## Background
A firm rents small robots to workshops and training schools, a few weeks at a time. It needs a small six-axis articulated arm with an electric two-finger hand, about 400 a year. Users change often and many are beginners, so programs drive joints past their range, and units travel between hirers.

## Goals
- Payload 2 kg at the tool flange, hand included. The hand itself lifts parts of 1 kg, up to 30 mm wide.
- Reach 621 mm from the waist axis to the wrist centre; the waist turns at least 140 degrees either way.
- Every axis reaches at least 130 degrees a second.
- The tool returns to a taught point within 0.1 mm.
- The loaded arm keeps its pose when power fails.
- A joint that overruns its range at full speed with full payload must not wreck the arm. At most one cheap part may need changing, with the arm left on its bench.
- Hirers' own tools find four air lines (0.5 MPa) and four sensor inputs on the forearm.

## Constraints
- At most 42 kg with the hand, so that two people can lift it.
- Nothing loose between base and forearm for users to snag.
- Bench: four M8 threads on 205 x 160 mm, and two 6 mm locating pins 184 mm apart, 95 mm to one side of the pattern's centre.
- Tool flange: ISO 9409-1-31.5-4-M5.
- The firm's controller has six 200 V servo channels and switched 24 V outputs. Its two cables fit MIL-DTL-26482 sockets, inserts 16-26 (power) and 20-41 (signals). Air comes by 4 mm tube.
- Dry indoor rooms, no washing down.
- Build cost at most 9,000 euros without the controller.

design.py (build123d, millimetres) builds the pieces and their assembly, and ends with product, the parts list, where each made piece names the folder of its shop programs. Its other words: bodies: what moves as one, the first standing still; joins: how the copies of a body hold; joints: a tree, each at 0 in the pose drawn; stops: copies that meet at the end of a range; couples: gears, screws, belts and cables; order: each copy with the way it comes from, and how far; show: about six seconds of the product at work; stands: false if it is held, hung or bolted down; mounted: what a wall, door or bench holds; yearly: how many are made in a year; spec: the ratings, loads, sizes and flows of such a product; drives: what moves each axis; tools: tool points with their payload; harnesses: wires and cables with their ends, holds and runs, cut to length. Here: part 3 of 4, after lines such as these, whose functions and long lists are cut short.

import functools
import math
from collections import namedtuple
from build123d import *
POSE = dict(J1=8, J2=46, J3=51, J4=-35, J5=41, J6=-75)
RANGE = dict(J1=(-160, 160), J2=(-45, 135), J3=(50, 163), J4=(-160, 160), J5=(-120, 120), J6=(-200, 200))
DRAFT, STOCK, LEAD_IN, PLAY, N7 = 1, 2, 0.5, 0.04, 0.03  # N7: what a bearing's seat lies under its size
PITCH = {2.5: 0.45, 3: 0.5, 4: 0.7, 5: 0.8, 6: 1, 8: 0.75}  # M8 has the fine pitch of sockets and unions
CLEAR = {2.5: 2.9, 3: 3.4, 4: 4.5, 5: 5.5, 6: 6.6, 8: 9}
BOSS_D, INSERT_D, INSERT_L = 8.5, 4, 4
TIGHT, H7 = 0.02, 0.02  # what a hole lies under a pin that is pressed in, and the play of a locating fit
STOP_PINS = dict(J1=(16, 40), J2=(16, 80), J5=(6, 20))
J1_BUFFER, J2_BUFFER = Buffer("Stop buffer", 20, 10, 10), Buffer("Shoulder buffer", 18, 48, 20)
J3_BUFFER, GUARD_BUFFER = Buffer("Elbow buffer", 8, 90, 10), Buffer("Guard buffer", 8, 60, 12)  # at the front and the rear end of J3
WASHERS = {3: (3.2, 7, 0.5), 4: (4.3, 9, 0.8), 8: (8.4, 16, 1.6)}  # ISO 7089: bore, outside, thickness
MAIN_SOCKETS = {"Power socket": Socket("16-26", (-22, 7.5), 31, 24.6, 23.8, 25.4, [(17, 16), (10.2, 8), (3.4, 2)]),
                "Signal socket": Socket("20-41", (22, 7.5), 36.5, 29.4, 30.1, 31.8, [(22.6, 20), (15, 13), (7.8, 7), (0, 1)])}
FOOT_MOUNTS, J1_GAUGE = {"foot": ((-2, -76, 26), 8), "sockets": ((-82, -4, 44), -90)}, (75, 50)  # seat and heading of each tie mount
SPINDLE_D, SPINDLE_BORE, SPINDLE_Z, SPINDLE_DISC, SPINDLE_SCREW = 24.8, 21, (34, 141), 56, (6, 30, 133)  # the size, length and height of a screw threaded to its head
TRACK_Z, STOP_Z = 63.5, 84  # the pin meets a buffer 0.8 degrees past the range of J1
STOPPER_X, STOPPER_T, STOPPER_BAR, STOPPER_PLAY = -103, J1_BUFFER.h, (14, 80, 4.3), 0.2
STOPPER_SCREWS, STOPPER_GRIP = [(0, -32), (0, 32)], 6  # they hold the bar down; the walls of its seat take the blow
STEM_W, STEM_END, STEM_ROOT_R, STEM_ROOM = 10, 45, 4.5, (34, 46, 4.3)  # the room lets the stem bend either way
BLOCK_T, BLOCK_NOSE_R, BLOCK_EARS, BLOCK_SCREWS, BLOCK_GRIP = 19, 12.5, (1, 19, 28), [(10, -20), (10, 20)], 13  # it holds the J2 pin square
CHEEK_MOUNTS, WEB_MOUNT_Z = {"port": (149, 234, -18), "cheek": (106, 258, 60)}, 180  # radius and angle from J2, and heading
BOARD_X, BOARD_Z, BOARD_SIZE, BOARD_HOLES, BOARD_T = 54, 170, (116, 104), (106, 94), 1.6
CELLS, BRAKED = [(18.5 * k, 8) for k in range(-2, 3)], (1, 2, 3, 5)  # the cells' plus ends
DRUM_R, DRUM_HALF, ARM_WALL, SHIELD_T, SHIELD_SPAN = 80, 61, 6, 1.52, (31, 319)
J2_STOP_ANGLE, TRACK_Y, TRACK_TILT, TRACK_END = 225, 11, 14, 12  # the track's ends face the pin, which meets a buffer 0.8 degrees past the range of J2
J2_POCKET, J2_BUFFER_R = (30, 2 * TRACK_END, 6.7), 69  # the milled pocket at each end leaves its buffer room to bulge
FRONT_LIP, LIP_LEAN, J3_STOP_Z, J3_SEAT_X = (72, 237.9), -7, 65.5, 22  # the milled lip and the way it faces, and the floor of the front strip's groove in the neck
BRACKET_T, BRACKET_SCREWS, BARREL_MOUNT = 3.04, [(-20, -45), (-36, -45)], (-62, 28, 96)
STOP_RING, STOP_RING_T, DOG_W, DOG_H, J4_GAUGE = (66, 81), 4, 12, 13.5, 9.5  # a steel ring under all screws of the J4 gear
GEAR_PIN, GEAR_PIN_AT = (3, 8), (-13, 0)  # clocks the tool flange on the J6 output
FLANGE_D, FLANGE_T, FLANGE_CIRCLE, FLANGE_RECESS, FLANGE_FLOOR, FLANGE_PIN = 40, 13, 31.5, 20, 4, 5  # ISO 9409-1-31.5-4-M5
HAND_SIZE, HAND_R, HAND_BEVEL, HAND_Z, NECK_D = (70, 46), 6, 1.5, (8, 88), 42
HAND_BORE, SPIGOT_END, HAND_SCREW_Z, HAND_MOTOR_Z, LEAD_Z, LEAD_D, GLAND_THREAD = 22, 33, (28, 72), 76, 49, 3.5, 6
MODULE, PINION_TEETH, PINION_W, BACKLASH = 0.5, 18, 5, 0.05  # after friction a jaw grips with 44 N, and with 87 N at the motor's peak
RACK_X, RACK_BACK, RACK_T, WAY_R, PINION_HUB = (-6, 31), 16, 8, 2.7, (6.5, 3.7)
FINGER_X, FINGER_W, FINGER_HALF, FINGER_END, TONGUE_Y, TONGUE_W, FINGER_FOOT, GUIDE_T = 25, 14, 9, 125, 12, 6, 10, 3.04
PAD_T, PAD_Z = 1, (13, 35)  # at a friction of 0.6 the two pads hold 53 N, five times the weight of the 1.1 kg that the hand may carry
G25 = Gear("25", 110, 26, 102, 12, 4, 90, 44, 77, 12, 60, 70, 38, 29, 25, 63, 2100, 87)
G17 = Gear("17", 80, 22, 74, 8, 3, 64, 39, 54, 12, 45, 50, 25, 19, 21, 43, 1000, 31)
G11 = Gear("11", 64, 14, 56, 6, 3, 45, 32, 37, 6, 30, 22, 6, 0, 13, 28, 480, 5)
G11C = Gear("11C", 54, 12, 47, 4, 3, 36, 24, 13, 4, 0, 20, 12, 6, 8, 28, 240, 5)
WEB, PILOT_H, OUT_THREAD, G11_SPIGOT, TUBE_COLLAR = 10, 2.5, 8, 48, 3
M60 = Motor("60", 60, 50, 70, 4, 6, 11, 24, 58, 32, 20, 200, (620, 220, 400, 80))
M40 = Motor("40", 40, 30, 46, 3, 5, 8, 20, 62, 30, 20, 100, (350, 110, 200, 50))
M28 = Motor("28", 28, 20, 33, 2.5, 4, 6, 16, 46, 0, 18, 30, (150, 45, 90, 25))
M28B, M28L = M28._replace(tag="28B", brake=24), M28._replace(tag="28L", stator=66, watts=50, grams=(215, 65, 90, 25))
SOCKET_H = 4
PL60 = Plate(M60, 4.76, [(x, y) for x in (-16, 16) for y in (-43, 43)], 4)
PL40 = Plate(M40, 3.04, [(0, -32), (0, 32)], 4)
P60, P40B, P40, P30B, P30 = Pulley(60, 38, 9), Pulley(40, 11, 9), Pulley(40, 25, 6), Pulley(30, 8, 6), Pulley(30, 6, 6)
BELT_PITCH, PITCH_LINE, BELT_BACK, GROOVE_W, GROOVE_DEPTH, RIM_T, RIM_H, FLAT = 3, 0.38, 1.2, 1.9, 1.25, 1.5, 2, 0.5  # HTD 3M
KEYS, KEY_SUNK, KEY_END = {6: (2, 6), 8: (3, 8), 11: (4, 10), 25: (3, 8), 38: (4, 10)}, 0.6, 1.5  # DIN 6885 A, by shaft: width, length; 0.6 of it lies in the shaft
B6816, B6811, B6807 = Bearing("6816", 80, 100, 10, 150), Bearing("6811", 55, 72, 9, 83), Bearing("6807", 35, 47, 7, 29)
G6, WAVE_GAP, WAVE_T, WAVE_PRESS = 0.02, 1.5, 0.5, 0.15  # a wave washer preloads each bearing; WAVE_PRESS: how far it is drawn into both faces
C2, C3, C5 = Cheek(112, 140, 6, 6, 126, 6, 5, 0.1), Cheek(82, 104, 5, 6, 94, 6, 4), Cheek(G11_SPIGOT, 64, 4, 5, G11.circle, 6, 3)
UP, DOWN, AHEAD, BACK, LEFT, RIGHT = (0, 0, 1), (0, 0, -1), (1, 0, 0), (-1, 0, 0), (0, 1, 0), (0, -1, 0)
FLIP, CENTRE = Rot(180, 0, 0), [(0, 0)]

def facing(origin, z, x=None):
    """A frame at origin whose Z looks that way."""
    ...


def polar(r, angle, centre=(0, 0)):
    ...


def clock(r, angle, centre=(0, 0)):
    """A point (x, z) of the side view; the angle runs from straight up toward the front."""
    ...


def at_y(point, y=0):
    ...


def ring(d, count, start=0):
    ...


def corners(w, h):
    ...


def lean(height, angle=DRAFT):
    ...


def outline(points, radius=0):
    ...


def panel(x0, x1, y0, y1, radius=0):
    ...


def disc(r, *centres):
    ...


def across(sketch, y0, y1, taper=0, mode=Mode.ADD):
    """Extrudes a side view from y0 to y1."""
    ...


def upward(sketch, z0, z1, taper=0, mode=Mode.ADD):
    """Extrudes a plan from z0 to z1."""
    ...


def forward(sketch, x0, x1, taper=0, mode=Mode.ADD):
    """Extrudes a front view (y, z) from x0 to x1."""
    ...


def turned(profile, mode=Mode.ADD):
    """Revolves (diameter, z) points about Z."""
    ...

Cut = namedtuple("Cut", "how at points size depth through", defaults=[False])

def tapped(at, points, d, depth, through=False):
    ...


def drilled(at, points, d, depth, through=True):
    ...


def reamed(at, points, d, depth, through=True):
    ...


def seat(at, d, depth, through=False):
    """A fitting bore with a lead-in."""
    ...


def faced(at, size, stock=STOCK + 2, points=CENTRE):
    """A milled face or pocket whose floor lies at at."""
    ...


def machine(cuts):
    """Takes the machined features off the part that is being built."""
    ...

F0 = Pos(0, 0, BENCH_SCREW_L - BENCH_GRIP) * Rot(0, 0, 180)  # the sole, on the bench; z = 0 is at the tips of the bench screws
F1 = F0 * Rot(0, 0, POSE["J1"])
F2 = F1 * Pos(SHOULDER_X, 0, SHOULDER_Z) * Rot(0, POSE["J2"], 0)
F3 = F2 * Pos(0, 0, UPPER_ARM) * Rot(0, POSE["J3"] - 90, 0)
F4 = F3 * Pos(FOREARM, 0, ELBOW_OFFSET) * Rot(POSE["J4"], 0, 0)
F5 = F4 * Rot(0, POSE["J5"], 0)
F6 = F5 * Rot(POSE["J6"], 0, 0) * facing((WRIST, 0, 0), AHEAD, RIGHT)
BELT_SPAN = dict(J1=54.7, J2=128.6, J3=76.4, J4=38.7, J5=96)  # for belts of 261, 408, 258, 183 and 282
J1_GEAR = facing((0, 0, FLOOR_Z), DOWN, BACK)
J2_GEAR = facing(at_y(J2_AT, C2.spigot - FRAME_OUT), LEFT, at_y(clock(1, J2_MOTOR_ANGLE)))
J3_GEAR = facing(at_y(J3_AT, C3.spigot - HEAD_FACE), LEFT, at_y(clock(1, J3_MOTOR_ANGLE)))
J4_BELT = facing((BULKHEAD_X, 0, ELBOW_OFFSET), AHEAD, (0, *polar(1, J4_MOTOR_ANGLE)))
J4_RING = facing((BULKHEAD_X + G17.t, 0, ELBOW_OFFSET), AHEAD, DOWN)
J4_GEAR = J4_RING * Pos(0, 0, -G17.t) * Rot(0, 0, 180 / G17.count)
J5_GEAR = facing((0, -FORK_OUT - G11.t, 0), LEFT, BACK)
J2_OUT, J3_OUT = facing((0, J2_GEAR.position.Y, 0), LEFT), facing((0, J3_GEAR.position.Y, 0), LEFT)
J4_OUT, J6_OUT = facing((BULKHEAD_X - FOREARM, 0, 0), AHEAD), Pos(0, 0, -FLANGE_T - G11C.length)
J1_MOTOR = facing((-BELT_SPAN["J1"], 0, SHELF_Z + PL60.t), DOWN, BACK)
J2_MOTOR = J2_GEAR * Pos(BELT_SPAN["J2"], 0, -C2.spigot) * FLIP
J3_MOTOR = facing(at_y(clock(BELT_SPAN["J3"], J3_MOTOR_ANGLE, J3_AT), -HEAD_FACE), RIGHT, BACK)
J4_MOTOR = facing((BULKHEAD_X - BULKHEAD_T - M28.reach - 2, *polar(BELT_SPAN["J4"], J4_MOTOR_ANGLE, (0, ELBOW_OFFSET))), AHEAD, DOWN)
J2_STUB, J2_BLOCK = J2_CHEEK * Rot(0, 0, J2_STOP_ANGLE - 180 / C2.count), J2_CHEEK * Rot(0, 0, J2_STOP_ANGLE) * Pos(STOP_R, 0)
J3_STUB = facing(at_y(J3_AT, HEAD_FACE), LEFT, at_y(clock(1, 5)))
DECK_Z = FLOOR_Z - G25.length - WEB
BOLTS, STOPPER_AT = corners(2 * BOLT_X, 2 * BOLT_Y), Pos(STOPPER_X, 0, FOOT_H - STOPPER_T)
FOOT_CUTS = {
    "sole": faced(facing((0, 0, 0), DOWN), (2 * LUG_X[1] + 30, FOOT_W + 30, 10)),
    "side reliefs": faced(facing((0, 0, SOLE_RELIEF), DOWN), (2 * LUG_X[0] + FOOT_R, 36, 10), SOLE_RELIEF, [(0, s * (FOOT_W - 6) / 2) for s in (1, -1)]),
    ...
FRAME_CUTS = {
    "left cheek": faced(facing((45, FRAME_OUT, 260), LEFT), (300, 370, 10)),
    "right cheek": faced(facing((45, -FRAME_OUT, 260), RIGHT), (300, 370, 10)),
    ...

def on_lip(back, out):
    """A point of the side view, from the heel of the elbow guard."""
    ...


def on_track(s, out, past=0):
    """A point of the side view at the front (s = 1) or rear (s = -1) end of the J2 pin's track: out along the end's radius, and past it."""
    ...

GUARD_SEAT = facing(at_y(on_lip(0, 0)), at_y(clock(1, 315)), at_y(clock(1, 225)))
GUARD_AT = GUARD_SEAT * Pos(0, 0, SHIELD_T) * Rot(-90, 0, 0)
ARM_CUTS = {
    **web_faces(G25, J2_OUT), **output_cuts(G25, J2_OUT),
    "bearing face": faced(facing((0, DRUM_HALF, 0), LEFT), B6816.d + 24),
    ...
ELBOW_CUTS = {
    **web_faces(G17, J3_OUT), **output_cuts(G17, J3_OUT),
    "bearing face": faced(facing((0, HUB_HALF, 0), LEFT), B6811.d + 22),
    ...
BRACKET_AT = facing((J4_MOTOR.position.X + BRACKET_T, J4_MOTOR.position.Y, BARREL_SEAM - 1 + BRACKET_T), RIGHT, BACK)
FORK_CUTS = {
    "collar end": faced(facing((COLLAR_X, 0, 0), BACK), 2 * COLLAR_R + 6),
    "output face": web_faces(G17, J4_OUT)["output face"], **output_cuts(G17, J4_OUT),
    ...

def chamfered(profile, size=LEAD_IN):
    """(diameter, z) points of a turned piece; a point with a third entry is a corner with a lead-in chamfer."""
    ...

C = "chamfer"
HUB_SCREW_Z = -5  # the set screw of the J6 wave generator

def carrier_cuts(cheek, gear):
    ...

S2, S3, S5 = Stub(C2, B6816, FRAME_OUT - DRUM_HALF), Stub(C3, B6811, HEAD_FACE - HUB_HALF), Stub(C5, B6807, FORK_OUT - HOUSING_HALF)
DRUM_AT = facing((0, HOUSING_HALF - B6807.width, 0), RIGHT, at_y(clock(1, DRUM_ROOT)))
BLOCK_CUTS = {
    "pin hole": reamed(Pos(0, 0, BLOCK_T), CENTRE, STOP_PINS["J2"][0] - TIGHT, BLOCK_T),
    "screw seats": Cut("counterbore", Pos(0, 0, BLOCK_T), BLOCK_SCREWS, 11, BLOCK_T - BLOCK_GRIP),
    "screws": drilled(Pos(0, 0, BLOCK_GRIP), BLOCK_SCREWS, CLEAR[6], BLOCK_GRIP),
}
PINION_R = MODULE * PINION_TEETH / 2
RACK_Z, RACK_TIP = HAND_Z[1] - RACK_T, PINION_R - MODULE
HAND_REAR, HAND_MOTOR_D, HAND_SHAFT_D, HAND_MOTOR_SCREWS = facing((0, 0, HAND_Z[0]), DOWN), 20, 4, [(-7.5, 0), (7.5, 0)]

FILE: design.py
GLAND_AT = facing((-HAND_SIZE[0] / 2, 0, LEAD_Z), BACK)
HAND_SIDES = {"left": facing((0, HAND_SIZE[1] / 2, 0), LEFT, UP), "right": facing((0, -HAND_SIZE[1] / 2, 0), RIGHT, UP)}
HAND_CUTS = {
    "motor bore": seat(HAND_REAR, HAND_BORE, HAND_MOTOR_Z - HAND_Z[0]),
    "screw head reliefs": Cut("pocket", HAND_REAR, ring(FLANGE_CIRCLE, 4, 45), 11, 6),
    "lead channel": Cut("pocket", HAND_REAR, [(-11.5, 0)], 18, LEAD_Z + 4 - HAND_Z[0]),
    "pin hole": reamed(HAND_REAR, [(FLANGE_CIRCLE / 2, 0)], FLANGE_PIN + H7, 6, False),
    "lightening holes": Cut("counterbore", HAND_REAR, corners(50, 22), 12, 62),
    "rack ways": faced(Pos(0, 0, RACK_Z), (2 * (RACK_X[1] + WAY_R), RACK_BACK - RACK_TIP + 0.2, WAY_R), RACK_T, [(0, s * (RACK_BACK + RACK_TIP - 0.1) / 2) for s in (1, -1)]),
    "pinion room": faced(Pos(0, 0, RACK_Z), 22, RACK_T),
    "shaft hole": drilled(Pos(0, 0, RACK_Z), CENTRE, 7, RACK_Z - HAND_MOTOR_Z),
    "motor screws": drilled(Pos(0, 0, RACK_Z), HAND_MOTOR_SCREWS, CLEAR[2.5], RACK_Z - HAND_MOTOR_Z),
    "guide plate screws": tapped(Pos(0, 0, HAND_Z[1]), corners(48, 39), 2.5, 6),
    "lead hole": drilled(GLAND_AT, CENTRE, 5, (HAND_SIZE[0] - HAND_BORE) / 2 + 1),
    "gland": tapped(GLAND_AT, CENTRE, 6, GLAND_THREAD + 2),
    **{f"adapter screw seat {k}": Cut("counterbore", at, [(HAND_SCREW_Z[0], 0)], 8, 4.5) for k, at in HAND_SIDES.items()},
    **{f"adapter screw {k}": drilled(at, [(HAND_SCREW_Z[0], 0)], CLEAR[4], 12.5) for k, at in HAND_SIDES.items()},
    **{f"steady screw {k}": tapped(at, [(HAND_SCREW_Z[1], 0)], 5, 12.5, True) for k, at in HAND_SIDES.items()},
}


def hand_plan():
    return panel(-HAND_SIZE[0] / 2, HAND_SIZE[0] / 2, -HAND_SIZE[1] / 2, HAND_SIZE[1] / 2, HAND_R)


def make_hand_body():
    with BuildPart() as body:
        upward(hand_plan(), *HAND_Z)
        chamfer(body.faces().sort_by(Axis.Z)[0].edges(), HAND_BEVEL)
        machine(HAND_CUTS.values())
    return body.part


def make_jaw_guide():
    with BuildPart() as plate:
        with BuildSketch():
            add(hand_plan())
            add(disc(CLEAR[2.5] / 2, *HAND_CUTS["guide plate screws"].points), mode=Mode.SUBTRACT)
            with PolarLocations(0, 2):
                add(panel(-0.5, FINGER_X + FINGER_W / 2, TONGUE_Y - TONGUE_W / 2 - 0.2, TONGUE_Y + TONGUE_W / 2 + 0.2), mode=Mode.SUBTRACT)
        extrude(amount=GUIDE_T)
    return plate.part


FINGER_SCREWS = [(FINGER_X + s * 3.5, TONGUE_Y) for s in (-1, 1)]
RACK_TOP = RACK_T - 2 * PLAY
RACK_CUTS = {"finger screws": tapped(Pos(0, 0, RACK_TOP), FINGER_SCREWS, 2.5, RACK_TOP, True)}
RACK_GAPS = [(k + 0.5) * math.pi * MODULE for k in range(-3, 14)]


def make_rack():
    with BuildPart() as rack:
        with BuildSketch():
            add(panel(*RACK_X, RACK_TIP, RACK_BACK))
            half = (math.pi * MODULE / 2 + BACKLASH) / 2
            flank = [(half + lean(2 * MODULE, 20), -2 * MODULE), (half - lean(1.25 * MODULE, 20), 1.25 * MODULE)]
            with Locations(*[(x, PINION_R) for x in RACK_GAPS]):
                add(outline(flank + [(-x, y) for x, y in flank[::-1]]), mode=Mode.SUBTRACT)
        extrude(amount=RACK_TOP)
        machine(RACK_CUTS.values())
    return rack.part


def pinion_bore():
    """D-shaped. It slides on the motor's shaft, and lies between the end of the flat and the jaw guide."""
    return disc((HAND_SHAFT_D + H7) / 2) - panel((HAND_SHAFT_D + H7) / 2 - FLAT, HAND_SHAFT_D, -HAND_SHAFT_D, HAND_SHAFT_D)


def make_pinion():
    base, root, tip = PINION_R * math.cos(math.radians(20)), PINION_R - 1.25 * MODULE, PINION_R + MODULE

    def half_angle(r):
        involute = [math.tan(a) - a for a in (math.radians(20), math.acos(base / r))]
        return math.degrees((math.pi * MODULE / 2 - BACKLASH) / (2 * PINION_R) + involute[0] - involute[1])

    with BuildPart() as pinion:
        with BuildSketch():
            with BuildLine():
                for k in range(PINION_TEETH):
                    a, step = 360 * k / PINION_TEETH, 360 / PINION_TEETH
                    for s in (1, -1):
                        Line(polar(root, a + s * half_angle(base)), polar(base, a + s * half_angle(base)))
                        ThreePointArc(*[polar(r, a + s * half_angle(r)) for r in (base, PINION_R, tip)])
                    ThreePointArc(*[polar(tip, a + s * half_angle(tip)) for s in (-1, 0, 1)])
                    ThreePointArc(polar(root, a + half_angle(base)), polar(root, a + step / 2), polar(root, a + step - half_angle(base)))
            make_face()
            add(pinion_bore(), mode=Mode.SUBTRACT)
        extrude(amount=PINION_W)
        upward(disc(PINION_HUB[0] / 2) - pinion_bore(), -PINION_HUB[1], 0)
    return pinion.part


FINGER_CUTS = {"rack screws": drilled(Pos() * FLIP, [(x, -y) for x, y in FINGER_SCREWS], CLEAR[2.5], FINGER_FOOT)}


def finger_view():
    """A jaw seen along its travel, as (y, z) from the top of its rack: tongue, foot and blade."""
    y0, y1, sole, end = TONGUE_Y - TONGUE_W / 2, TONGUE_Y + TONGUE_W / 2, GUIDE_T + 3.6, FINGER_END - HAND_Z[1]
    with BuildSketch() as view:
        add(outline([(y0, 0), (y1, 0), (y1, FINGER_FOOT), (FINGER_HALF - 3, FINGER_FOOT), (FINGER_HALF, FINGER_FOOT + 12), (FINGER_HALF, end), (-FINGER_HALF, end), (-FINGER_HALF, sole), (y0, sole)]))
        fillet([view.vertices().sort_by_distance((*p, 0))[0] for p in ((y0, sole), (FINGER_HALF - 3, FINGER_FOOT))], 3.5)
        fillet(view.vertices().group_by(Axis.Y)[-1], 1.5)
    return view.sketch


def make_jaw():
    with BuildPart() as jaw:
        forward(finger_view(), FINGER_X - FINGER_W / 2, FINGER_X + FINGER_W / 2)
        machine(FINGER_CUTS.values())
    return jaw.part


def make_jaw_pad():
    with BuildPart() as pad:
        upward(finger_view() & panel(-TONGUE_Y, TONGUE_Y, *PAD_Z), 0, PAD_T)
    return pad.part


# ================================================================ bought parts
END_WALL = 7  # a gear's output cover


def cover_t(gear):
    return round(0.3 * gear.t)


def race(gear, d):
    """The vee of the crossed rollers, upward."""
    mid, size = (cover_t(gear) + gear.t - 3) / 2, gear.t / 12
    return [(d, mid - size), (d + 2 * size, mid), (d, mid + size)]


def flange_holes(gear):
    upward(disc(CLEAR[gear.screw] / 2, *ring(gear.circle, gear.count, 45 * (gear is G11C))), 0, gear.t, mode=Mode.SUBTRACT)


def shaft_flat(d, z0, z1):
    upward(panel(d / 2 - FLAT, d, -d, d), z0, z1, mode=Mode.SUBTRACT)


def key_seat(d, end):
    """The floor of the keyway in a shaft that ends at this z."""
    width, length = KEYS[d]
    return facing((d / 2 - KEY_SUNK * width, 0, end - math.copysign(KEY_END + length / 2, end)), AHEAD, UP)


def make_key(width, length):
    with BuildPart() as key:
        with BuildSketch():
            SlotOverall(length, width)
        extrude(amount=width)
    return key.part


def keyway(d, end):
    add(key_seat(d, end) * make_key(*KEYS[d]), mode=Mode.SUBTRACT)


def tip_r(pulley):
    return pulley.teeth * BELT_PITCH / math.tau - PITCH_LINE


def pulley_length(pulley):
    return RIM_T + pulley.belt + 1.5


def key_top(d):
    return d / 2 + (1 - KEY_SUNK) * KEYS[d][0]


def pulley_threads(pulley):
    """One set screw bears on the key, and one on the shaft a quarter turn on."""
    mouth = facing((tip_r(pulley), 0, (RIM_T + pulley_length(pulley)) / 2), AHEAD)
    return [tapped(Rot(0, 0, a) * mouth, CENTRE, 3, tip_r(pulley) - r, True) for a, r in ((0, key_top(pulley.bore)), (90, pulley.bore / 2))]


def make_pulley(pulley):
    d, length, half = 2 * tip_r(pulley), pulley_length(pulley), (KEYS[pulley.bore][0] + H7) / 2
    with BuildPart() as wheel:
        turned(chamfered([(pulley.bore, 0, C), (d + 2 * RIM_H, 0, C), (d + 2 * RIM_H, RIM_T, C), (d, RIM_T), (d, length), (pulley.bore, length, C)], 0.3))
        with BuildSketch(Plane.XY.offset(RIM_T)):
            with PolarLocations(tip_r(pulley) - GROOVE_DEPTH + GROOVE_W, pulley.teeth):
                SlotOverall(2 * GROOVE_W, GROOVE_W)
        extrude(amount=length, mode=Mode.SUBTRACT)
        upward(panel(0, key_top(pulley.bore) + 0.2, -half, half), 0, length, mode=Mode.SUBTRACT)
        machine(cut._replace(depth=cut.depth + 0.2) for cut in pulley_threads(pulley))
    return wheel.part


def make_flexspline(gear):
    """The hat, with the input cover that its brim is fixed to."""
    c, mouth, hole = cover_t(gear), gear.length - END_WALL - 1, gear.shaft + (0.1 if gear is G11C else 9)
    with BuildPart() as hat:
        turned([(gear.shaft + 1, -PILOT_H), (gear.pilot - H7, -PILOT_H), (gear.pilot - H7, 0), (gear.d - H7, 0), (gear.d - H7, c), (gear.cup, c), (gear.cup, mouth),
                (gear.cup - 1.2, mouth), (gear.cup - 1.2, c), (hole, c), (hole, 0), (gear.shaft + 1, 0)])
        flange_holes(gear)
    return hat.part


def make_output_bearing(gear):
    c, bore = cover_t(gear), gear.out_d + 0.1
    with BuildPart() as outer:
        turned([(gear.d - H7, gear.t), (gear.d - H7, c), (bore, c), *race(gear, bore), (bore, gear.t - 3), (bore + 2, gear.t - 3), (bore + 2, gear.t)])
        if gear is G11:
            turned([(bore, gear.t), (G11_SPIGOT - H7, gear.t), (G11_SPIGOT - H7, gear.t + 4), (bore, gear.t + 4)])
        flange_holes(gear)
    return outer.part


def make_lip_seal(gear):
    d, z = gear.out_d, gear.t
    with BuildPart() as seal:
        turned([(d + 2.1, z), (d + 2.1, z - 3), (d + 1.2, z - 3), (d + 1.2, z - 1), (d, z - 2.5), (d, z - 1.8), (d + 0.8, z)])
    return seal.part


def make_input_bearing(gear):
    with BuildPart() as bearing:
        turned(chamfered([(gear.shaft + 0.06, 0, C), (gear.shaft + 9, 0, C), (gear.shaft + 9, cover_t(gear), C), (gear.shaft + 0.06, cover_t(gear), C)], 0.3))
    return bearing.part


def output_threads(gear):
    return tapped(Pos(0, 0, gear.length), ring(gear.out_circle, gear.out_count), gear.screw, *((END_WALL, True) if gear is G11C else (OUT_THREAD,)))


def make_circular_spline(gear):
    """The output: rigid ring, inner ring of the roller bearing, and end cover."""
    c, end, bore = cover_t(gear) + 0.5, gear.length - END_WALL, gear.bore * (gear is not G11C)
    pilot = [(gear.out_pilot - H7, gear.length), (gear.out_pilot - H7, gear.length + PILOT_H), (bore, gear.length + PILOT_H)] if gear.out_pilot else [(0, gear.length)]
    with BuildPart() as output:
        turned([(gear.cup + 3, c), (gear.out_d - H7, c), *race(gear, gear.out_d - H7), (gear.out_d - H7, gear.length), *pilot, (bore, end),
                (gear.cup + 0.2, end), (gear.cup + 0.2, end - 8), (gear.cup + 3, end - 8)])
        machine([output_threads(gear)] + [reamed(Pos(0, 0, gear.length), [GEAR_PIN_AT], GEAR_PIN[0], GEAR_PIN[1] / 2, False)] * (gear is G11C))
    return output.part


HUB_THREAD = tapped(facing((G11C.shaft / 2, 0, HUB_SCREW_Z), AHEAD), CENTRE, 3, 3.3, True)


def make_wave_generator(gear):
    end = gear.length - END_WALL - 1
    with BuildPart() as cam:
        turned([(gear.bore, -gear.stub), (gear.shaft - H7, -gear.stub), (gear.shaft - H7, end - 7), (gear.cup - 1.3, end - 7), (gear.cup - 1.3, end), (gear.bore, end)])
        if gear is G11C:
            machine([HUB_THREAD])
        else:
            keyway(gear.shaft, -gear.stub)
    return cam.part


def motor_section(motor):
    """Square, with the corners relieved for the flange screws."""
    with BuildSketch() as section:
        Rectangle(motor.size, motor.size)
        with PolarLocations(motor.circle / 2 + 10, 4, 45):
            SlotCenterToCenter(20, 2 * motor.screw + 0.5, mode=Mode.SUBTRACT)
    return section.sketch


MOTOR_PLUGS = {"Stator": ("Micro-Fit 2x2", 6.9, 6.9, 6), "Brake": ("JST PA 2", 6, 5.3, 5), "Encoder": ("JST GH 6", 8.8, 4.2, 3)}  # all latch; length, width, depth


def socket_mouth(motor, kind):
    """X along the row of pins. The J3 motor has all three sockets in its end cap, the others have them along one side."""
    back = -motor.stator - motor.brake - motor.encoder
    if motor is M40:
        return facing(({"Stator": -9, "Brake": 0.5, "Encoder": 9}[kind], 0, back - SOCKET_H), DOWN, LEFT)
    z = {"Stator": 12 - motor.stator, "Brake": -motor.stator - motor.brake / 2, "Encoder": back + motor.encoder / 2}[kind]
    return facing((0, motor.size / 2 + SOCKET_H, z), LEFT, UP)


def motor_sockets(motor, part):
    for kind, (_, length, width, depth) in MOTOR_PLUGS.items():
        if part == ("Encoder" if motor is M40 else kind):
            for grow, amount, mode in ((1, SOCKET_H, Mode.ADD), (0.1, depth + 0.1, Mode.SUBTRACT)):
                extrude(socket_mouth(motor, kind) * panel(-length / 2 - grow, length / 2 + grow, -width / 2 - grow, width / 2 + grow), -amount, mode=mode)


def make_stator(motor):
    bore, room = motor.shaft + 0.06, motor.size / 2 + 1
    with BuildPart() as stator:
        upward(panel(-motor.size / 2, motor.size / 2, -motor.size / 2, motor.size / 2, motor.screw - 0.5), 0, -motor.flange)
        upward(motor_section(motor), -motor.flange, -motor.stator)
        upward(disc((motor.pilot - H7) / 2), 0, 2)
        upward(disc(CLEAR[motor.screw] / 2, *ring(motor.circle, 4, 45)), 0, -motor.flange, mode=Mode.SUBTRACT)
        turned([(0, 3), (bore, 3), (bore, -10), (room, -10), (room, 7 - motor.stator), (bore, 7 - motor.stator), (bore, -motor.stator), (0, -motor.stator)], Mode.SUBTRACT)
        motor_sockets(motor, "Stator")
    return stator.part


def make_rotor(motor):
    """Shaft, magnets, brake disc and code disc."""
    back = -motor.stator - motor.brake
    with BuildPart() as rotor:
        upward(disc((motor.shaft - H7) / 2), motor.reach, back - 6)
        upward(disc(motor.size / 4), -10.1, 7.1 - motor.stator)
        if motor.brake:
            upward(disc(motor.size * 0.33), back + 5, back + 8)
        upward(disc(motor.size * 0.3), back - 5, back - 6)
        if motor is M28:
            shaft_flat(motor.shaft, 3, motor.reach)
        else:
            keyway(motor.shaft, motor.reach)
    return rotor.part


def make_brake(motor):
    back = -motor.stator - motor.brake
    with BuildPart() as brake:
        upward(motor_section(motor) - disc(motor.shaft / 2 + 1), -motor.stator, back)
        upward(disc(motor.size * 0.36), back + 4.8, back + 8.2, mode=Mode.SUBTRACT)
        motor_sockets(motor, "Brake")
    return brake.part


def make_encoder(motor):
    back = -motor.stator - motor.brake
    with BuildPart() as encoder:
        upward(motor_section(motor), back, back - motor.encoder)
        upward(disc(motor.size * 0.36), back, back - 8, mode=Mode.SUBTRACT)
        motor_sockets(motor, "Encoder")
    return encoder.part


def make_belt(big, small, span):
    """Drawn by its back; the teeth are left out."""
    turn = math.degrees(math.acos((tip_r(big) - tip_r(small)) / span))
    with BuildPart() as belt:
        with BuildSketch():
            for grow, mode in ((BELT_BACK, Mode.ADD), (0.02, Mode.SUBTRACT)):
                first = [polar(tip_r(big) + grow, a) for a in (turn, 180, -turn)]
                second = [polar(tip_r(small) + grow, a, (span, 0)) for a in (-turn, 0, turn)]
                with BuildLine():
                    ThreePointArc(*first)
                    Line(first[-1], second[0])
                    ThreePointArc(*second)
                    Line(second[-1], first[0])
                make_face(mode=mode)
        extrude(amount=-big.belt)
    return belt.part


def inner_ring_d(bearing):
    return bearing.bore + 0.32 * (bearing.d - bearing.bore)


def make_wave_washer(bearing):
    r, low, high = inner_ring_d(bearing) / 2, -WAVE_PRESS, WAVE_GAP + WAVE_PRESS - WAVE_T
    crests = [(polar(r + 0.5, 180 - 45 * k)[0], (low, high)[k % 2]) for k in range(5)]
    with BuildPart() as washer:
        with BuildSketch(Plane.XZ):
            with BuildLine():
                below, above = (Spline([(x, z + t) for x, z in crests], tangents=[(1, 0)] * 5) for t in (0, WAVE_T))
                add([below, above, Line(below @ 0, above @ 0), Line(below @ 1, above @ 1)])
            make_face()
        extrude(amount=bearing.d, both=True)
        upward(disc(r) - disc(bearing.bore / 2 + 0.2), -WAVE_GAP, 2 * WAVE_GAP, mode=Mode.INTERSECT)
    return washer.part


def make_bearing_ring(bearing, inner):
    """The outer ring carries the balls and seals."""
    mid = inner_ring_d(bearing)
    lip, w = bearing.d - (mid - bearing.bore), bearing.width
    track = [(mid, w / 2 - 1), (mid + 1.6, w / 2 - 0.5), (mid + 1.6, w / 2 + 0.5), (mid, w / 2 + 1)]
    with BuildPart() as part:
        if inner:
            turned(chamfered([(bearing.bore, 0, C), (mid, 0), *track, (mid, w), (bearing.bore, w, C)], 0.3))
        else:
            balls = [(d + 0.1, z) for d, z in track[::-1]]
            turned(chamfered([*balls, (mid + 0.1, 0.3), (lip, 0.3), (lip, 0), (bearing.d, 0, C), (bearing.d, w, C), (lip, w), (lip, w - 0.3), (mid + 0.1, w - 0.3)], 0.3))
    return part.part


CAP_HEADS = {2.5: (4.5, 2), 3: (5.5, 2.5), 4: (7, 3), 5: (8.5, 4), 6: (10, 5), 8: (13, 6)}  # across, key


def make_screw(standard, d, length):
    head, key = CAP_HEADS[d]
    top, key, crown = {"ISO4762": (d, key, [(head, 0), (head, 0.9 * d), (head * 0.9, d)]),
                       "ISO7380": (0.55 * d, 2 * d / 3, [(1.9 * d, 0), (1.9 * d, 0.08 * d), (1.73 * d, 0.22 * d), (1.35 * d, 0.42 * d), (0.85 * d, 0.55 * d)]),
                       "ISO4026": (0, d / 2, [])}[standard]
    with BuildPart() as screw:
        turned([(0, -length), (0.76 * d, -length), (d, 0.12 * d - length), (d, 0), *crown, (0, top)])
        upward(outline(ring(key / math.cos(math.pi / 6), 6)), top, top - 0.45 * d, mode=Mode.SUBTRACT)
    return screw.part


def plain(profile, hexagon=None):
    """A small round bought part; hexagon: (across flats, z0, z1)."""
    with BuildPart() as part:
        turned(chamfered(profile, 0.3))
        if hexagon:
            upward(outline(ring(hexagon[0] / math.cos(math.pi / 6), 6, 30)) - disc(3.5), *hexagon[1:])
    return part.part


def make_washer(bore, d, t):
    return plain([(bore, 0), (d, 0), (d, t), (bore, t)])


LOCK_WASHER_T = 0.5


def make_lock_washer():
    with BuildPart() as washer:
        upward(disc(4) - disc(2.15) - disc(0.6, *ring(7.6, 10)), 0, LOCK_WASHER_T)
    return washer.part


def make_insert():
    return plain([(3, 0), (INSERT_D, 0), (INSERT_D, -INSERT_L), (3, -INSERT_L)])


def make_dowel(d, length):
    return plain(chamfered([(0, 0), (d, 0, C), (d, length, C), (0, length)], d / 10))


UNION_L, SOCKET_L, PLUG_L, NUT_T, HOSE_D, GLAND_L = 10, 7, 26, 2, 3, 22


def make_panel_nut():
    with BuildPart() as nut:
        upward(outline(ring(10 / math.cos(math.pi / 6), 6, 30)) - disc(4), 0, NUT_T)
    return nut.part


def make_air_union():
    return plain([(HOSE_D + 0.1, -UNION_L), (7, -UNION_L), (7, -6), (8, -6), (8, 7), (7, 7), (7, 8), (8.4, 8), (8.4, 9, C), (4.1, 9), (4.1, 1), (2.5, 1), (2.5, -2), (HOSE_D + 0.1, -2)], (9, 0, 3))


HAND_POLES = {"Hand socket": ring(3.6, 2), "Sensor socket": ring(3.6, 6)}


def make_hand_socket(poles):
    with BuildPart() as socket:
        add(plain([(0, -SOCKET_L), (7, -SOCKET_L), (7, -5), (8, -5), (8, 9, C), (0, 9)], (9, 0, 2.5)))
        upward(disc(0.45, *poles), 4, 9, mode=Mode.SUBTRACT)
    return socket.part


def make_hand_plug():
    return plain([(0, 9), (8, 9), (8, 3), (10, 3, C), (10, 11, C), (9, 11), (9, 19), (5.5, PLUG_L), (0, PLUG_L)])


def make_lead_gland():
    return plain([(LEAD_D, -GLAND_THREAD), (6, -GLAND_THREAD, C), (6, 0), (7.6, 0), (7.6, 7), (6, 9), (4.8, GLAND_L), (LEAD_D, GLAND_L)], (8, 0, 6))


MAIN_SOCKET_L, MAIN_FLANGE_T = 12, 2.4


def contacts(socket):
    return [p for circle in socket.rings for p in ring(*circle)]


def make_main_socket(socket):
    half, mouth = socket.flange / 2, socket.front - 3
    with BuildPart() as shell:
        upward(panel(-half, half, -half, half, 3) - disc(1.5, *corners(socket.pitch, socket.pitch)), 0, MAIN_FLANGE_T)
        turned([(0, -MAIN_SOCKET_L), (socket.rear, -MAIN_SOCKET_L), (socket.rear, 0), (socket.front, 0), (socket.front, 14), (mouth, 14), (mouth, 5), (0, 5)])
        upward(disc(0.5, *contacts(socket)), 5, 11)
        for x, y in ring(2, 3, 90):  # bayonet pins
            extrude(facing((x * (mouth + 1) / 2, y * (mouth + 1) / 2, 11), (x, y, 0), UP) * disc(1), 2.5)
    return shell.part


MOUNT_H, MOUNT_FLOOR = 6.5, 2


def make_tie_mount():
    """A saddle for a bundle that runs along X."""
    with BuildPart() as mount:
        upward(panel(-5, 5, -7.5, 7.5, 1.5) - disc(CLEAR[3] / 2), 0, MOUNT_H)
        upward(disc(3.2), MOUNT_FLOOR, MOUNT_H, mode=Mode.SUBTRACT)
        across(panel(-2, 2, 3.8, 5.3), -8, 8, mode=Mode.SUBTRACT)
    return mount.part


HAND_MOTOR_THREADS = tapped(Pos(), HAND_MOTOR_SCREWS, 2.5, 5)


def make_hand_motor():
    with BuildPart() as motor:
        turned([(0, -42), (HAND_MOTOR_D, -42), (HAND_MOTOR_D, 0), (6.96, 0), (6.96, 2), (4.06, 2), (4.06, -6), (8, -6), (8, -9), (0, -9)])
        machine([HAND_MOTOR_THREADS])
    return motor.part


def make_hand_motor_shaft():
    with BuildPart() as shaft:
        turned(chamfered([(0, -8.9), (7.8, -8.9), (7.8, -6.1), (HAND_SHAFT_D, -6.1), (HAND_SHAFT_D, 11.7, C), (0, 11.7)], 0.3))
        shaft_flat(HAND_SHAFT_D, 3, 12)
    return shaft.part


def make_junction_board():
    with BuildPart() as board:
        with BuildSketch():
            Rectangle(*BOARD_SIZE)
            add(disc(1.6, *corners(*BOARD_HOLES)), mode=Mode.SUBTRACT)
            add(disc(1.32, *[(x + u, y + v) for x, y in CELLS for u, v in ((6, -2.75), (-6, -49.23))]), mode=Mode.SUBTRACT)  # pegs of the AA holders
        extrude(amount=BOARD_T)
    return board.part


# ================================================================ bill of materials
WHITE, PAINT, BLACK = "#ececea plastic", "#ececea paint", "black anodised"
CAST, BAR, SHEET = "aluminium A356", "aluminium 6061-T6", "steel DC01"  # the castings go out to a heat treater, and come to the mill as T6
MADE = {
    "Foot": (CAST, "#6b7889 paint"), "Bottom plate": (SHEET, "zinc steel"), "Connector plate": (SHEET, "#6b7889 paint"),
    "Shoulder frame": (CAST, PAINT), "Shoulder shell left": ("ABS", WHITE), "Shoulder shell right": ("ABS", WHITE),
    "Front panel": ("ABS", WHITE), "Back panel": ("aluminium 5052-H32", PAINT), "Junction board": ("FR4", "green plastic"),
    "Upper arm": (CAST, PAINT), "Gap shield": ("aluminium 5052-H32", PAINT), "Arm cover left": ("ABS", WHITE), "Arm cover right": ("ABS", WHITE),
    "Elbow block": (CAST, PAINT), "Elbow cover": ("ABS", WHITE), "Motor bracket": (SHEET, "zinc steel"),
    "Forearm fork": (CAST, PAINT), "Forearm cover upper": ("ABS", WHITE), "Forearm cover lower": ("ABS", WHITE), "Socket bracket": (SHEET, "blackened steel"),
    "Wrist housing": (BAR, "aluminium"), "Wrist cap": ("ABS", WHITE), "Motor adapter": (BAR, "aluminium"), "Tool flange": ("steel C45", "blackened steel"),
    "Shoulder gear carrier": ("steel C45", "blackened steel"), "Elbow gear carrier": ("steel C45", "blackened steel"),
    "Shoulder stub": ("steel C45", "blackened steel"), "Elbow stub": ("steel C45", "blackened steel"), "Wrist stub": ("steel C45", "blackened steel"),
    "Waist guide tube": ("acetal (POM)", "white plastic"), "Forearm guide tube": ("acetal (POM)", "white plastic"),
    "Motor plate 60": ("mild steel S235", "zinc steel"), "Motor plate 40": (SHEET, "zinc steel"), "Motor plate 28": (SHEET, "zinc steel"),
    "Guide tube flange": (BAR, "aluminium"), "Elbow guard": ("aluminium 5052-H32", PAINT),
    "Stop ring": ("steel C45", "blackened steel"), "Stop buffer": ("rubber NBR", "black rubber"),
    "Hand adapter": (BAR, BLACK), "Hand body": (BAR, BLACK), "Jaw guide": (SHEET, "blackened steel"),
    "Rack": ("steel C45", "blackened steel"), "Pinion": ("steel C45", "blackened steel"), "Jaw": ("steel C45", "blackened steel"), "Jaw pad": ("rubber NBR", "black rubber"),
    "Stop block": ("steel C45", "blackened steel"), "Shoulder buffer": ("rubber NBR", "black rubber"), "Elbow buffer": ("rubber NBR", "white plastic"),
    "Waist spindle": (BAR, "aluminium"), "Wrist drum": ("acetal (POM)", "white plastic"), "Waist stopper": ("structural steel S355", "blackened steel"),
    "Guard buffer": ("rubber NBR", "white plastic"),
}
PIECES, SHAPES = {}, {}
for piece, (material, finish) in MADE.items():
    folder = piece.lower().replace(" ", "_")
    PIECES[piece], SHAPES[piece] = {"folder": folder, "material": material, "finish": finish}, globals()["make_" + folder]


def point(at, *xyz):
    return [round(v, 3) for v in (at * Pos(*xyz)).position]


def way(at, direction=UP):
    return [round(v, 6) for v in (at * Pos(*direction)).position - at.position]


def threads(cut):
    return [{"male": False, "d": cut.size, "pitch": PITCH[cut.size], "from": point(cut.at, *p, 0), "to": point(cut.at, *p, -cut.depth)} for p in cut.points]


def stud(d, z0, z1):
    return [{"male": True, "d": d, "pitch": PITCH[d], "from": [0, 0, z0], "to": [0, 0, z1]}]


def buy(name, sold_as, shape, *sizes, **facts):
    PIECES[name], SHAPES[name] = {"bought": sold_as, **facts}, functools.partial(shape, *sizes)


STEEL, NICKEL = dict(material="steel", finish="steel"), dict(material="brass", finish="nickel")
for g in (G25, G17, G11, G11C):
    unit = f"strain wave reducer unit, hat type, size {g.tag}, 100:1, with crossed roller output bearing, {g.rated} N m"
    buy(f"Flexspline {g.tag}", unit, make_flexspline, g, grams=0.17 * g.grams, **STEEL)
    buy(f"Output bearing {g.tag}", unit, make_output_bearing, g, grams=(0.2 if g.bore > 6 else 0.3) * g.grams, **STEEL)
    buy(f"Circular spline {g.tag}", unit, make_circular_spline, g, grams=0.42 * g.grams, threads=threads(output_threads(g)), **STEEL)
    buy(f"Wave generator {g.tag}", unit, make_wave_generator, g, grams=(0.19 if g.bore > 6 else 0.09) * g.grams, threads=threads(HUB_THREAD) * (g is G11C), **STEEL)
    buy(f"Lip seal {g.tag}", unit, make_lip_seal, g, grams=1, material="rubber NBR", finish="black rubber")
    if g is not G11C:
        buy(f"Input bearing {g.tag}", unit, make_input_bearing, g, grams=round(g.shaft * cover_t(g) / 10), **STEEL)
for m in (M60, M40, M28L, M28B, M28):
    unit = f"AC servo motor 200 V {m.watts} W, {m.size} mm frame, 3000 rpm (6000 at most), absolute encoder" + ", 24 V brake" * bool(m.brake)
    for kind, shape, grams, finish in zip(("Stator", "Rotor", "Brake", "Encoder"), (make_stator, make_rotor, make_brake, make_encoder), m.grams,
                                          ("black paint", "steel", "dark grey paint", "#8a1c1c plastic")):
        if m.brake or kind != "Brake":
            buy(f"{kind} {m.tag}", unit, shape, m, grams=grams, finish=finish, material="steel")
for b in (B6816, B6811, B6807):
    for kind, share in (("inner", 0.35), ("outer", 0.65)):
        buy(f"Bearing {b.tag} {kind} ring", f"sealed ball bearing {b.tag}-2RS, {b.bore} x {b.d} x {b.width}", make_bearing_ring, b, kind == "inner", grams=share * b.grams, **STEEL)
    buy(f"Wave washer {b.bore}", f"wave spring washer for a {b.bore} mm shaft, {WAVE_T} thick, 3 high when free", make_wave_washer, b,
        grams=round(b.bore / 30), material="spring steel", finish="blackened steel", flexible=True)

for size, washer in WASHERS.items():
    buy(f"Washer M{size}", f"ISO7089 M{size}", make_washer, *washer, finish="blackened steel")
buy("Earth lock washer", "serrated lock washer DIN 6798 A 4.3", make_lock_washer, grams=0.1, material="spring steel", finish="zinc steel")
buy("Insert", "INSERT M3x4", make_insert)
buy("Dowel", "ISO2338 5x20", make_dowel, FLANGE_PIN, 20)
buy("Gear dowel", "ISO2338 3x8", make_dowel, *GEAR_PIN)
for axis, (d, length) in STOP_PINS.items():
    buy(f"Stop pin {length}", f"hardened dowel pin ISO 8734, {d} m6 x {length}", make_dowel, d, length, grams=round(0.006 * d * d * length), **STEEL)
PULLEY_NAMES = {P60: "Gear pulley 60", P40: "Gear pulley 40", P40B: "Motor pulley 40", P30B: "Motor pulley 30", P30: "Wrist pulley 30"}
for p, name in PULLEY_NAMES.items():
    (width, length), grams = KEYS[p.bore], round(0.008 * (tip_r(p) ** 2 - p.bore ** 2 / 4) * pulley_length(p))
    buy(name, f"timing pulley HTD 3M, {p.teeth} teeth, for a {p.belt} mm belt, bore {p.bore} H7 with a {width} mm keyway and two M3 holes", make_pulley, p,
        grams=grams, threads=[t for cut in pulley_threads(p) for t in threads(cut)], material="aluminium", finish="aluminium")
    buy(f"Key {width}x{length}", f"parallel key DIN 6885 A {width} x {width} x {length}", make_key, width, length, grams=round(0.007 * width * width * length, 1), **STEEL)
buy("Panel nut", "panel nut M8x0.75, 10 across flats", make_panel_nut, grams=0.6, threads=threads(tapped(Pos(0, 0, NUT_T), CENTRE, 8, NUT_T)), **NICKEL)
buy("Air union", f"bulkhead push-in reducing union, 4 mm tube to {HOSE_D} mm, M8x0.75", make_air_union, grams=4, threads=stud(8, 0, -6), **NICKEL)
for (name, poles), lock in zip(HAND_POLES.items(), ("screw", "push-pull")):
    buy(name, f"8 mm round panel socket, {len(poles)} poles, {lock} locking, 60 V 2 A", make_hand_socket, poles, grams=5, threads=stud(8, 9, -5), **NICKEL)
buy("Hand plug", "8 mm round cable plug, 2 poles, screw locking, 60 V 2 A", make_hand_plug, grams=5, threads=threads(tapped(Pos(0, 0, 3) * FLIP, CENTRE, 8, 6)), material="brass", finish="black plastic")
buy("Lead gland", "miniature cable gland M6x1 with a soft bend guard, clamps 2.5 to 3.5", make_lead_gland, grams=1, threads=stud(6, 0, -GLAND_THREAD), material="PA6", finish="black plastic")
for name, s in MAIN_SOCKETS.items():
    buy(name, f"bayonet flange socket MS3112E{s.insert}P, {len(contacts(s))} poles, 600 V 7.5 A", make_main_socket, s, grams=round(s.flange), material="aluminium", finish="nickel")
buy("Tie mount", "screw-on cable tie mount 15 x 10", make_tie_mount, grams=1, material="PA6", finish="white plastic")
unit = "DC gear motor 20 mm, 24 V 3 W, 391:1, 0.5 N m"
buy("Hand motor", unit, make_hand_motor, grams=44, threads=threads(HAND_MOTOR_THREADS), **STEEL)
buy("Hand motor shaft", unit, make_hand_motor_shaft, grams=3, **STEEL)

# ================================================================ every copy, in the order of assembly
PLACES, BODIES, JOINS, JOINTS, COUPLES, DRIVES, MOTORS = {}, {"foot": []}, [], [], [], [], {}
LINKS = ["foot", "shoulder", "upper arm", "elbow", "forearm", "wrist", "flange"]
SCREW_NAMES = {"ISO4762": "Cap screw", "ISO7380": "Button screw", "ISO4026": "Set screw"}
EFFICIENCY, GEAR_RATIO = 0.7, 101  # the flexspline is held and the circular spline turns
KEY_WAY = {1: Rot(0, 0, 45), 4: Rot(0, 0, 180 + 45 - 180 / G17.count)}  # the set screws are turned to the open side
SPEED = dict(J1=180, J2=150, J3=180, J4=240, J5=180, J6=330)


def copy(piece, body, at):
    PLACES.setdefault(piece, []).append(at)
    name = f"{piece}-{len(PLACES[piece])}"
    BODIES.setdefault(body, []).append(name)
    return name


def put(names, at=None, direction=UP, travel=60):
    """A step of the order: the copies come from that direction of the frame at, or by a list of moves."""
    names = [names] if isinstance(names, str) else names
    if isinstance(direction, list):
        return [{"put": names, "path": [way(at, move) for move in direction]}]
    return [{"put": names, "from": way(at, direction), "travel": travel} if at else {"put": names}]


def group(name, steps, at, direction=UP, travel=60):
    return [{"group": name, "steps": steps}, *put("@" + name, at, direction, travel)]


def screw_copy(standard, d, length, body, at):  # those of the drives, stops and hand get thread locker, which is not listed as a join
    piece = f"{SCREW_NAMES[standard]} M{d}x{length}"
    buy(piece, f"{standard} M{d}x{length}", make_screw, standard, d, length, finish="zinc steel" if standard == "ISO7380" else "blackened steel")
    return copy(piece, body, at)


def screws(body, frame, cut, grip, length, standard="ISO4762", points=None, travel=0):
    """Screws into the tapped holes of cut, their heads grip above the mouths."""
    at = frame * cut.at
    return put([screw_copy(standard, cut.size, length, body, at * Pos(*p, grip)) for p in points or cut.points], at, UP, travel or length + 2)


def cover_screws(body, frame, cut, grip, points=None):
    return screws(body, frame, cut, grip, 8, "ISO7380", points)


def output_screws(body, at, gear):
    """Steel washers halve the pressure of their heads on the casting."""
    holes = output_threads(gear)
    washers = put([copy(f"Washer M{gear.screw}", body, at * holes.at * Pos(*p, WEB)) for p in holes.points], at, UP, 18)
    return washers + screws(body, at, holes, WEB + WASHERS[gear.screw][2], 16)


def gear_unit(n, gear, at, out):
    """Axis n with its gear: the flexspline on the link before it, the output on the link after."""
    axis, on, moves = f"J{n}", LINKS[n - 1], LINKS[n]
    frame, about = (F1, F2, F3, F4, F5, F6)[n - 1], (UP, LEFT, LEFT, AHEAD, LEFT, UP)[n - 1]
    fixed = [copy(f"{kind} {gear.tag}", on, at) for kind in ("Flexspline", "Output bearing", "Lip seal", "Input bearing") if f"{kind} {gear.tag}" in PIECES]
    cam, output = copy(f"Wave generator {gear.tag}", axis + " input", at * KEY_WAY.get(n, Rot())), copy(f"Circular spline {gear.tag}", moves, out)
    hinge = {"type": "hinge", "on": on, "at": point(frame), "axis": way(frame, about)}
    JOINTS.append({"name": axis, **hinge, "moves": moves, "range": [limit - POSE[axis] for limit in RANGE[axis]]})
    JOINTS.append({"name": axis + " input", **hinge, "at": point(at), "moves": axis + " input"})
    COUPLES.append({"follows": axis + " input", "drive": axis, "ratio": GEAR_RATIO, "between": [cam, output], "unit": True})
    return [*fixed, cam, output]


def motor_unit(n, motor, gear, at, rotor_at, body, belt_ratio=1):
    axis = f"J{n}"
    parts = {kind: copy(f"{kind} {motor.tag}", LINKS[max(n - 1, 1)], at) for kind in ("Stator", "Brake", "Encoder") if f"{kind} {motor.tag}" in PIECES}
    rotor = copy(f"Rotor {motor.tag}", body, rotor_at)
    torque = motor.watts / (3000 * math.tau / 60) * belt_ratio * GEAR_RATIO * EFFICIENCY
    DRIVES.append({"joint": axis, "by": [parts["Stator"], rotor], "rated": min(math.floor(torque), gear.rated),
                   "peak": math.floor(min(3 * torque, 2.2 * gear.rated)), "speed": SPEED[axis], "brake": bool(motor.brake)})
    MOTORS[n] = motor, at, parts
    return [*parts.values(), rotor]


def pulley_on(pulley, body, shaft_at, end, at, direction):
    """The key, the pulley and its two set screws. Returns the pulley's name and the steps."""
    name, key_at, length = copy(PULLEY_NAMES[pulley], body, at), shaft_at * key_seat(pulley.bore, end), 3 if pulley is P40 else 5
    steps = put(copy("Key {}x{}".format(*KEYS[pulley.bore]), body, key_at), key_at, UP, 5) + put(name, at, direction, 20)
    return name, steps + [step for cut in pulley_threads(pulley) for step in screws(body, at, cut, length - cut.depth, length, "ISO4026", travel=round(cut.depth + 3))]


def belt_drive(n, frame, gear, gear_at, big, small, motor, motor_at, holder, holder_at, holder_t, holder_cut, length, entry):
    """The gear's pulley, the motor with its plate and pulley, and the belt."""
    axis, body, at, motor_at = f"J{n}", LINKS[max(n - 1, 1)], frame * gear_at, frame * motor_at
    span, rim, shaft_at = BELT_SPAN[axis], pulley_length(big) - gear.stub, PLACES[f"Wave generator {gear.tag}"][-1]
    driven, steps = pulley_on(big, axis + " input", shaft_at, -gear.stub, shaft_at * Pos(0, 0, rim) * FLIP, UP)
    rotor_at = facing(motor_at.position, way(motor_at), way(at, AHEAD))
    unit = put(motor_unit(n, motor, gear, motor_at, rotor_at, axis + " rotor", big.teeth / small.teeth))
    unit += put(copy(holder, body, frame * holder_at), motor_at, UP, 30)
    unit += screws(body, motor_at, tapped(FLIP, ring(motor.circle, 4, 45), motor.screw, holder_t), motor.flange, {4: 10, 3: 8, 2.5: 8}[motor.screw])
    alongside = Vector(way(motor_at)).dot(Vector(way(at))) < 0
    driver, fitting = pulley_on(small, axis + " rotor", rotor_at, motor.reach, at * Pos(span, 0, -gear.stub - RIM_T - 0.5), DOWN if alongside else UP)
    mounting = group(axis + " motor", unit + fitting, frame, *entry) + screws(body, frame, holder_cut, holder_t, length)
    teeth = round((2 * span + (tip_r(big) - tip_r(small)) ** 2 / span) / BELT_PITCH + (big.teeth + small.teeth) / 2)
    buy(f"Belt {axis}", f"timing belt HTD {teeth * BELT_PITCH}-3M-{big.belt}", make_belt, big, small, span, material="rubber CR", finish="black rubber", grams=round(teeth * big.belt / 130))
    belt = copy(f"Belt {axis}", body, at * Pos(0, 0, rim - RIM_T - 1))
    JOINTS.append({"name": axis + " rotor", "type": "hinge", "on": body, "moves": axis + " rotor", "at": point(motor_at), "axis": way(motor_at)})
    COUPLES.append({"follows": axis + " rotor", "drive": axis + " input", "between": [driver, driven], "belt": belt})
    if alongside:  # both shafts end in the open: the belt is looped round the motor's pulley and worked onto the gear's, then tensioned
        return steps + mounting + [{"put": [belt], "in_place": "wound"}]
    return steps + put(belt, at, DOWN, 15) + mounting  # the motor's shaft ends at a wall: its pulley goes into the belt's loop


def far_side(n, piece, stub, frame, at):
    """The ball bearing goes into the moving link through the cheek's bore; the stub follows with its wave washer."""
    at = frame * at * FLIP
    inner, outer = (copy(f"Bearing {stub.bearing.tag} {kind} ring", body, at * Pos(0, 0, stub.reach)) for kind, body in (("inner", LINKS[n - 1]), ("outer", LINKS[n])))
    steps = put(copy(piece, LINKS[n - 1], at)) + put(copy(f"Wave washer {stub.bearing.bore}", LINKS[n - 1], at * Pos(0, 0, stub.reach - WAVE_GAP)), at, UP, 20)
    if stub is S5:
        steps += pressed("Wrist drum", "forearm", frame * DRUM_AT, f"{piece}-1", UP, 25)
    JOINS.append([outer, BODIES[LINKS[n]][0], "press"])
    return put([inner, outer], at, DOWN, 40) + group(piece.lower(), steps, at, DOWN, 40)


MOUNTS = {}


def tie_mount(name, body, frame, at):
    MOUNTS[name] = copy("Tie mount", body, frame * at), frame * at
    return put(MOUNTS[name][0], frame * at, UP, 12) + cover_screws(body, frame, tapped(at, CENTRE, 3, 6), MOUNT_FLOOR)


def joined(how, piece, body, at, other, direction=UP, travel=20):
    name = copy(piece, body, at)
    JOINS.append([name, other, how])
    return put(name, at, direction, travel)


pressed, glued = functools.partial(joined, "press"), functools.partial(joined, "glue")


def stop_pins(n, body, frame, cut, proud=0, into=None):
    length = STOP_PINS[f"J{n}"][1]
    return [step for p in cut.points for step in pressed(f"Stop pin {length}", body, frame * cut.at * Pos(*p, proud - length), into or BODIES[body][0], UP, length + 2)]


def buffers(buffer, body, frame, up, *seats, on=None, direction=LEFT, travel=32):
    """seats: the middle of each buffer's back, and the way that it faces."""
    return [step for at, out in seats for step in glued(buffer.name, body, frame * facing(at, out, Vector(up).cross(Vector(out))), on or BODIES[body][0], direction, travel)]


EARTHS = {}


def earth_screws(body, frame, cut, *names, length=8):
    """Each has a serrated washer under its ring terminal."""
    steps = put([copy("Earth lock washer", body, frame * cut.at * Pos(*p)) for p in cut.points], frame * cut.at, UP, 12) + screws(body, frame, cut, LOCK_WASHER_T + 0.8, length)
    EARTHS.update({name: (screw, frame * cut.at * Pos(*p, LOCK_WASHER_T)) for name, screw, p in zip(names or [body], steps[-1]["put"], cut.points)})
    return steps


def with_inserts(piece, body, frame, points, z):
    cover = copy(piece, body, frame)
    steps = put(cover) + [step for p in points for step in pressed("Insert", body, frame * Pos(*p, z) * FLIP, cover)]
    return group(piece.lower(), steps, frame, UP, 90)


def bulkheads(piece, body, face, points, t):
    """Sockets or unions in the tapped holes of a sheet, each locked by a nut behind it."""
    return put([copy(piece, body, face * Pos(*p)) for p in points], face, UP, 20) + put([copy("Panel nut", body, face * Pos(*p, -t - NUT_T)) for p in points], face, DOWN, 12)


def far_end(cut):
    """The other mouth of a through hole."""
    return cut.at * Pos(0, 0, -cut.depth) * FLIP


# Foot and waist. J1 is built upside down to the others: the shoulder carries the flexspline, motor and belt.
ORDER = put(copy("Foot", "foot", F0))
ORDER += put(copy("Waist guide tube", "foot", F0 * Pos(0, 0, DECK_Z)), F0, DOWN, 130) + cover_screws("foot", F0, FOOT_CUTS["guide tube screws"], TUBE_COLLAR)
steps = put(copy("Waist stopper", "foot", F0 * STOPPER_AT))
steps += buffers(J1_BUFFER, "foot", F0 * STOPPER_AT, UP, *[((STEM_END - J1_BUFFER.w / 2, s * STEM_W / 2, STOPPER_T / 2), (0, s, 0)) for s in (1, -1)], on="Waist stopper-1", direction=UP)
ORDER += group("J1 stop", steps, F0, UP, 20) + screws("foot", F0, FOOT_CUTS["stopper screws"], STOPPER_GRIP, 12)
for name in FOOT_MOUNTS:
    ORDER += tie_mount(name, "foot", F0, FOOT_CUTS[f"{name} tie mount screw"].at)
steps = put(copy("Shoulder frame", "shoulder", F1))
waist = [copy(f"{kind} 25", "shoulder", F1 * J1_GEAR) for kind in ("Flexspline", "Output bearing", "Lip seal", "Input bearing")]
waist += [copy("Wave generator 25", "J1 input", F1 * J1_GEAR * KEY_WAY[1]), copy("Circular spline 25", "foot", F0 * J1_GEAR)]
JOINTS += [{"name": "J1", "type": "hinge", "on": "foot", "moves": "shoulder", "at": point(F0 * J1_GEAR), "axis": UP, "range": [limit - POSE["J1"] for limit in RANGE["J1"]]},
           {"name": "J1 input", "type": "hinge", "on": "shoulder", "moves": "J1 input", "at": point(F0 * J1_GEAR), "axis": UP}]
COUPLES += [{"follows": "J1 input", "drive": "J1", "ratio": -GEAR_RATIO, "between": [waist[4], waist[0]], "unit": True}]
steps += put(waist, F1, DOWN) + screws("shoulder", F1, FRAME_CUTS["gear screws"], G25.t, 35)
steps += stop_pins(1, "shoulder", F1, FRAME_CUTS["J1 stop pin"], STOP_Z - TRACK_Z - STOCK - 1.5)
steps += tie_mount("web", "shoulder", F1, far_end(FRAME_CUTS["web tie mount screw"]))
for name in CHEEK_MOUNTS:
    steps += tie_mount(name, "shoulder", F1, FRAME_CUTS[f"{name} tie mount screw"].at)
steps += belt_drive(1, F1, G25, J1_GEAR, P60, P40B, M60, J1_MOTOR, "Motor plate 60", J1_MOTOR, PL60.t, FRAME_CUTS["J1 plate screws"], 12, (UP, 40))
ORDER += group("shoulder", steps, F0, UP, 100) + output_screws("foot", F0 * J1_GEAR, G25)
ORDER += put(copy("Waist spindle", "shoulder", F1), F1, DOWN, 145) + screws("shoulder", F1, FRAME_CUTS["spindle screw"], 0, SPINDLE_SCREW[1])

# Upper arm and J2.
steps = put(copy("Upper arm", "upper arm", F2))
steps += buffers(J2_BUFFER, "upper arm", F2, LEFT, *[(at_y(on_track(s, J2_BUFFER_R, TRACK_END), TRACK_Y + J2_BUFFER.h / 2), at_y(on_track(s, 0, -1))) for s in (-1, 1)], travel=J2_BUFFER.h + 4)
steps += put(copy("Elbow guard", "upper arm", F2 * GUARD_AT), F2 * GUARD_SEAT) + cover_screws("upper arm", F2, ARM_CUTS["guard screws"], SHIELD_T)
steps += buffers(GUARD_BUFFER, "upper arm", F2, LEFT, (at_y(on_lip(0, -SHIELD_T - GUARD_BUFFER.w / 2)), at_y(clock(1, 45))), on="Elbow guard-1", direction=UP)
steps += put(copy("Gap shield", "upper arm", F2), F2, RIGHT, 130)
for key in ("shield low screw", "shield rear screw"):
    steps += cover_screws("upper arm", F2, ARM_CUTS[key], SHIELD_T)
steps += tie_mount("head", "upper arm", F2, ARM_CUTS["cheek tie mount screw"].at)
ORDER += group("upper arm", steps, F2, UP, 180)


def forked_joint(n, frame, moving, gear, gear_at, out, cheek, stub, stub_at, cuts, name):
    """The gear on its carrier goes in through the right cheek, and is bolted to the link through the left one."""
    on, at = LINKS[n - 1], frame * gear_at
    unit = put(copy(f"{name} gear carrier", on, at)) + put(gear_unit(n, gear, at, moving * out), at, UP, 40)
    unit += screws(on, at, carrier_cuts(cheek, gear)["gear screws"], gear.t, {4: 35, 3: 30}[gear.screw])
    return (group(f"J{n} gear", unit, at, DOWN) + screws(on, frame, cuts["carrier screws"], cheek.t, 16) + output_screws(LINKS[n], moving * out, gear)
            + far_side(n, f"{name} stub", stub, frame, stub_at) + screws(on, frame, cuts["stub screws"], cheek.t, 16))


ORDER += forked_joint(2, F1, F2, G25, J2_GEAR, J2_OUT, C2, S2, J2_STUB, FRAME_CUTS, "Shoulder")
steps = put(copy("Stop block", "shoulder", F1 * J2_BLOCK)) + stop_pins(2, "shoulder", F1 * J2_BLOCK, BLOCK_CUTS["pin hole"], into="Stop block-1")
ORDER += group("J2 stop", steps, F1, LEFT, STOP_PINS["J2"][1]) + screws("shoulder", F1, FRAME_CUTS["stop block screws"], BLOCK_GRIP, 25)
ORDER += belt_drive(2, F1, G25, J2_GEAR, P60, P40B, M60, J2_MOTOR, "Motor plate 60", J2_MOTOR, PL60.t, FRAME_CUTS["J2 plate screws"], 16, (RIGHT, 130))

# Elbow block and J3.
steps = put(copy("Elbow block", "elbow", F3)) + tie_mount("barrel", "elbow", F3, Pos(*BARREL_MOUNT)) + tie_mount("tail", "elbow", F3, ELBOW_CUTS["tail tie mount screw"].at)
steps += buffers(J3_BUFFER, "elbow", F3, LEFT, ((J3_SEAT_X, 0, J3_STOP_Z), AHEAD), direction=UP)
ORDER += group("elbow", steps, F3, at_y(clock(1, 55)), 170)
ORDER += forked_joint(3, F2, F3, G17, J3_GEAR, J3_OUT, C3, S3, J3_STUB, ARM_CUTS, "Elbow")
ORDER += belt_drive(3, F2, G17, J3_GEAR, P40, P30B, M40, J3_MOTOR, "Motor plate 40", J3_MOTOR, PL40.t, ARM_CUTS["J3 plate screws"], 12, (RIGHT, 130))

# J4 and the forearm.
fork = copy("Forearm fork", "forearm", F4)
ORDER += put(gear_unit(4, G17, F3 * J4_GEAR, F4 * J4_OUT), F3, AHEAD)
ORDER += put(copy("Stop ring", "elbow", F3 * J4_RING), F3, AHEAD, 30) + screws("elbow", F3, ELBOW_CUTS["gear screws"], G17.t + STOP_RING_T, 35)
ORDER += belt_drive(4, F3, G17, J4_BELT, P40, P30, M28L, J4_MOTOR, "Motor bracket", BRACKET_AT, BRACKET_T, ELBOW_CUTS["bracket screws"], 8,
                    ([(-10, 0, 0), (0, 0, 1.5), (-16, 0, 0), (0, 0, 70)],))
behind = F4 * J4_OUT * Pos(0, 0, G17.length + WEB) * FLIP
liner = put(copy("Guide tube flange", "forearm", behind)) + pressed("Forearm guide tube", "forearm", behind, "Guide tube flange-1")
steps = put(fork) + tie_mount("fork", "forearm", F4, FORK_CUTS["tie mount screw"].at)
ORDER += group("forearm", steps, F4, AHEAD, 40) + group("guide tube", liner, behind, DOWN, 90) + screws("forearm", F4 * J4_OUT, output_threads(G17), WEB + TUBE_COLLAR, 20)

# Wrist and J5.
j5_out = F5 * J5_GEAR * Rot(0, 0, 30)
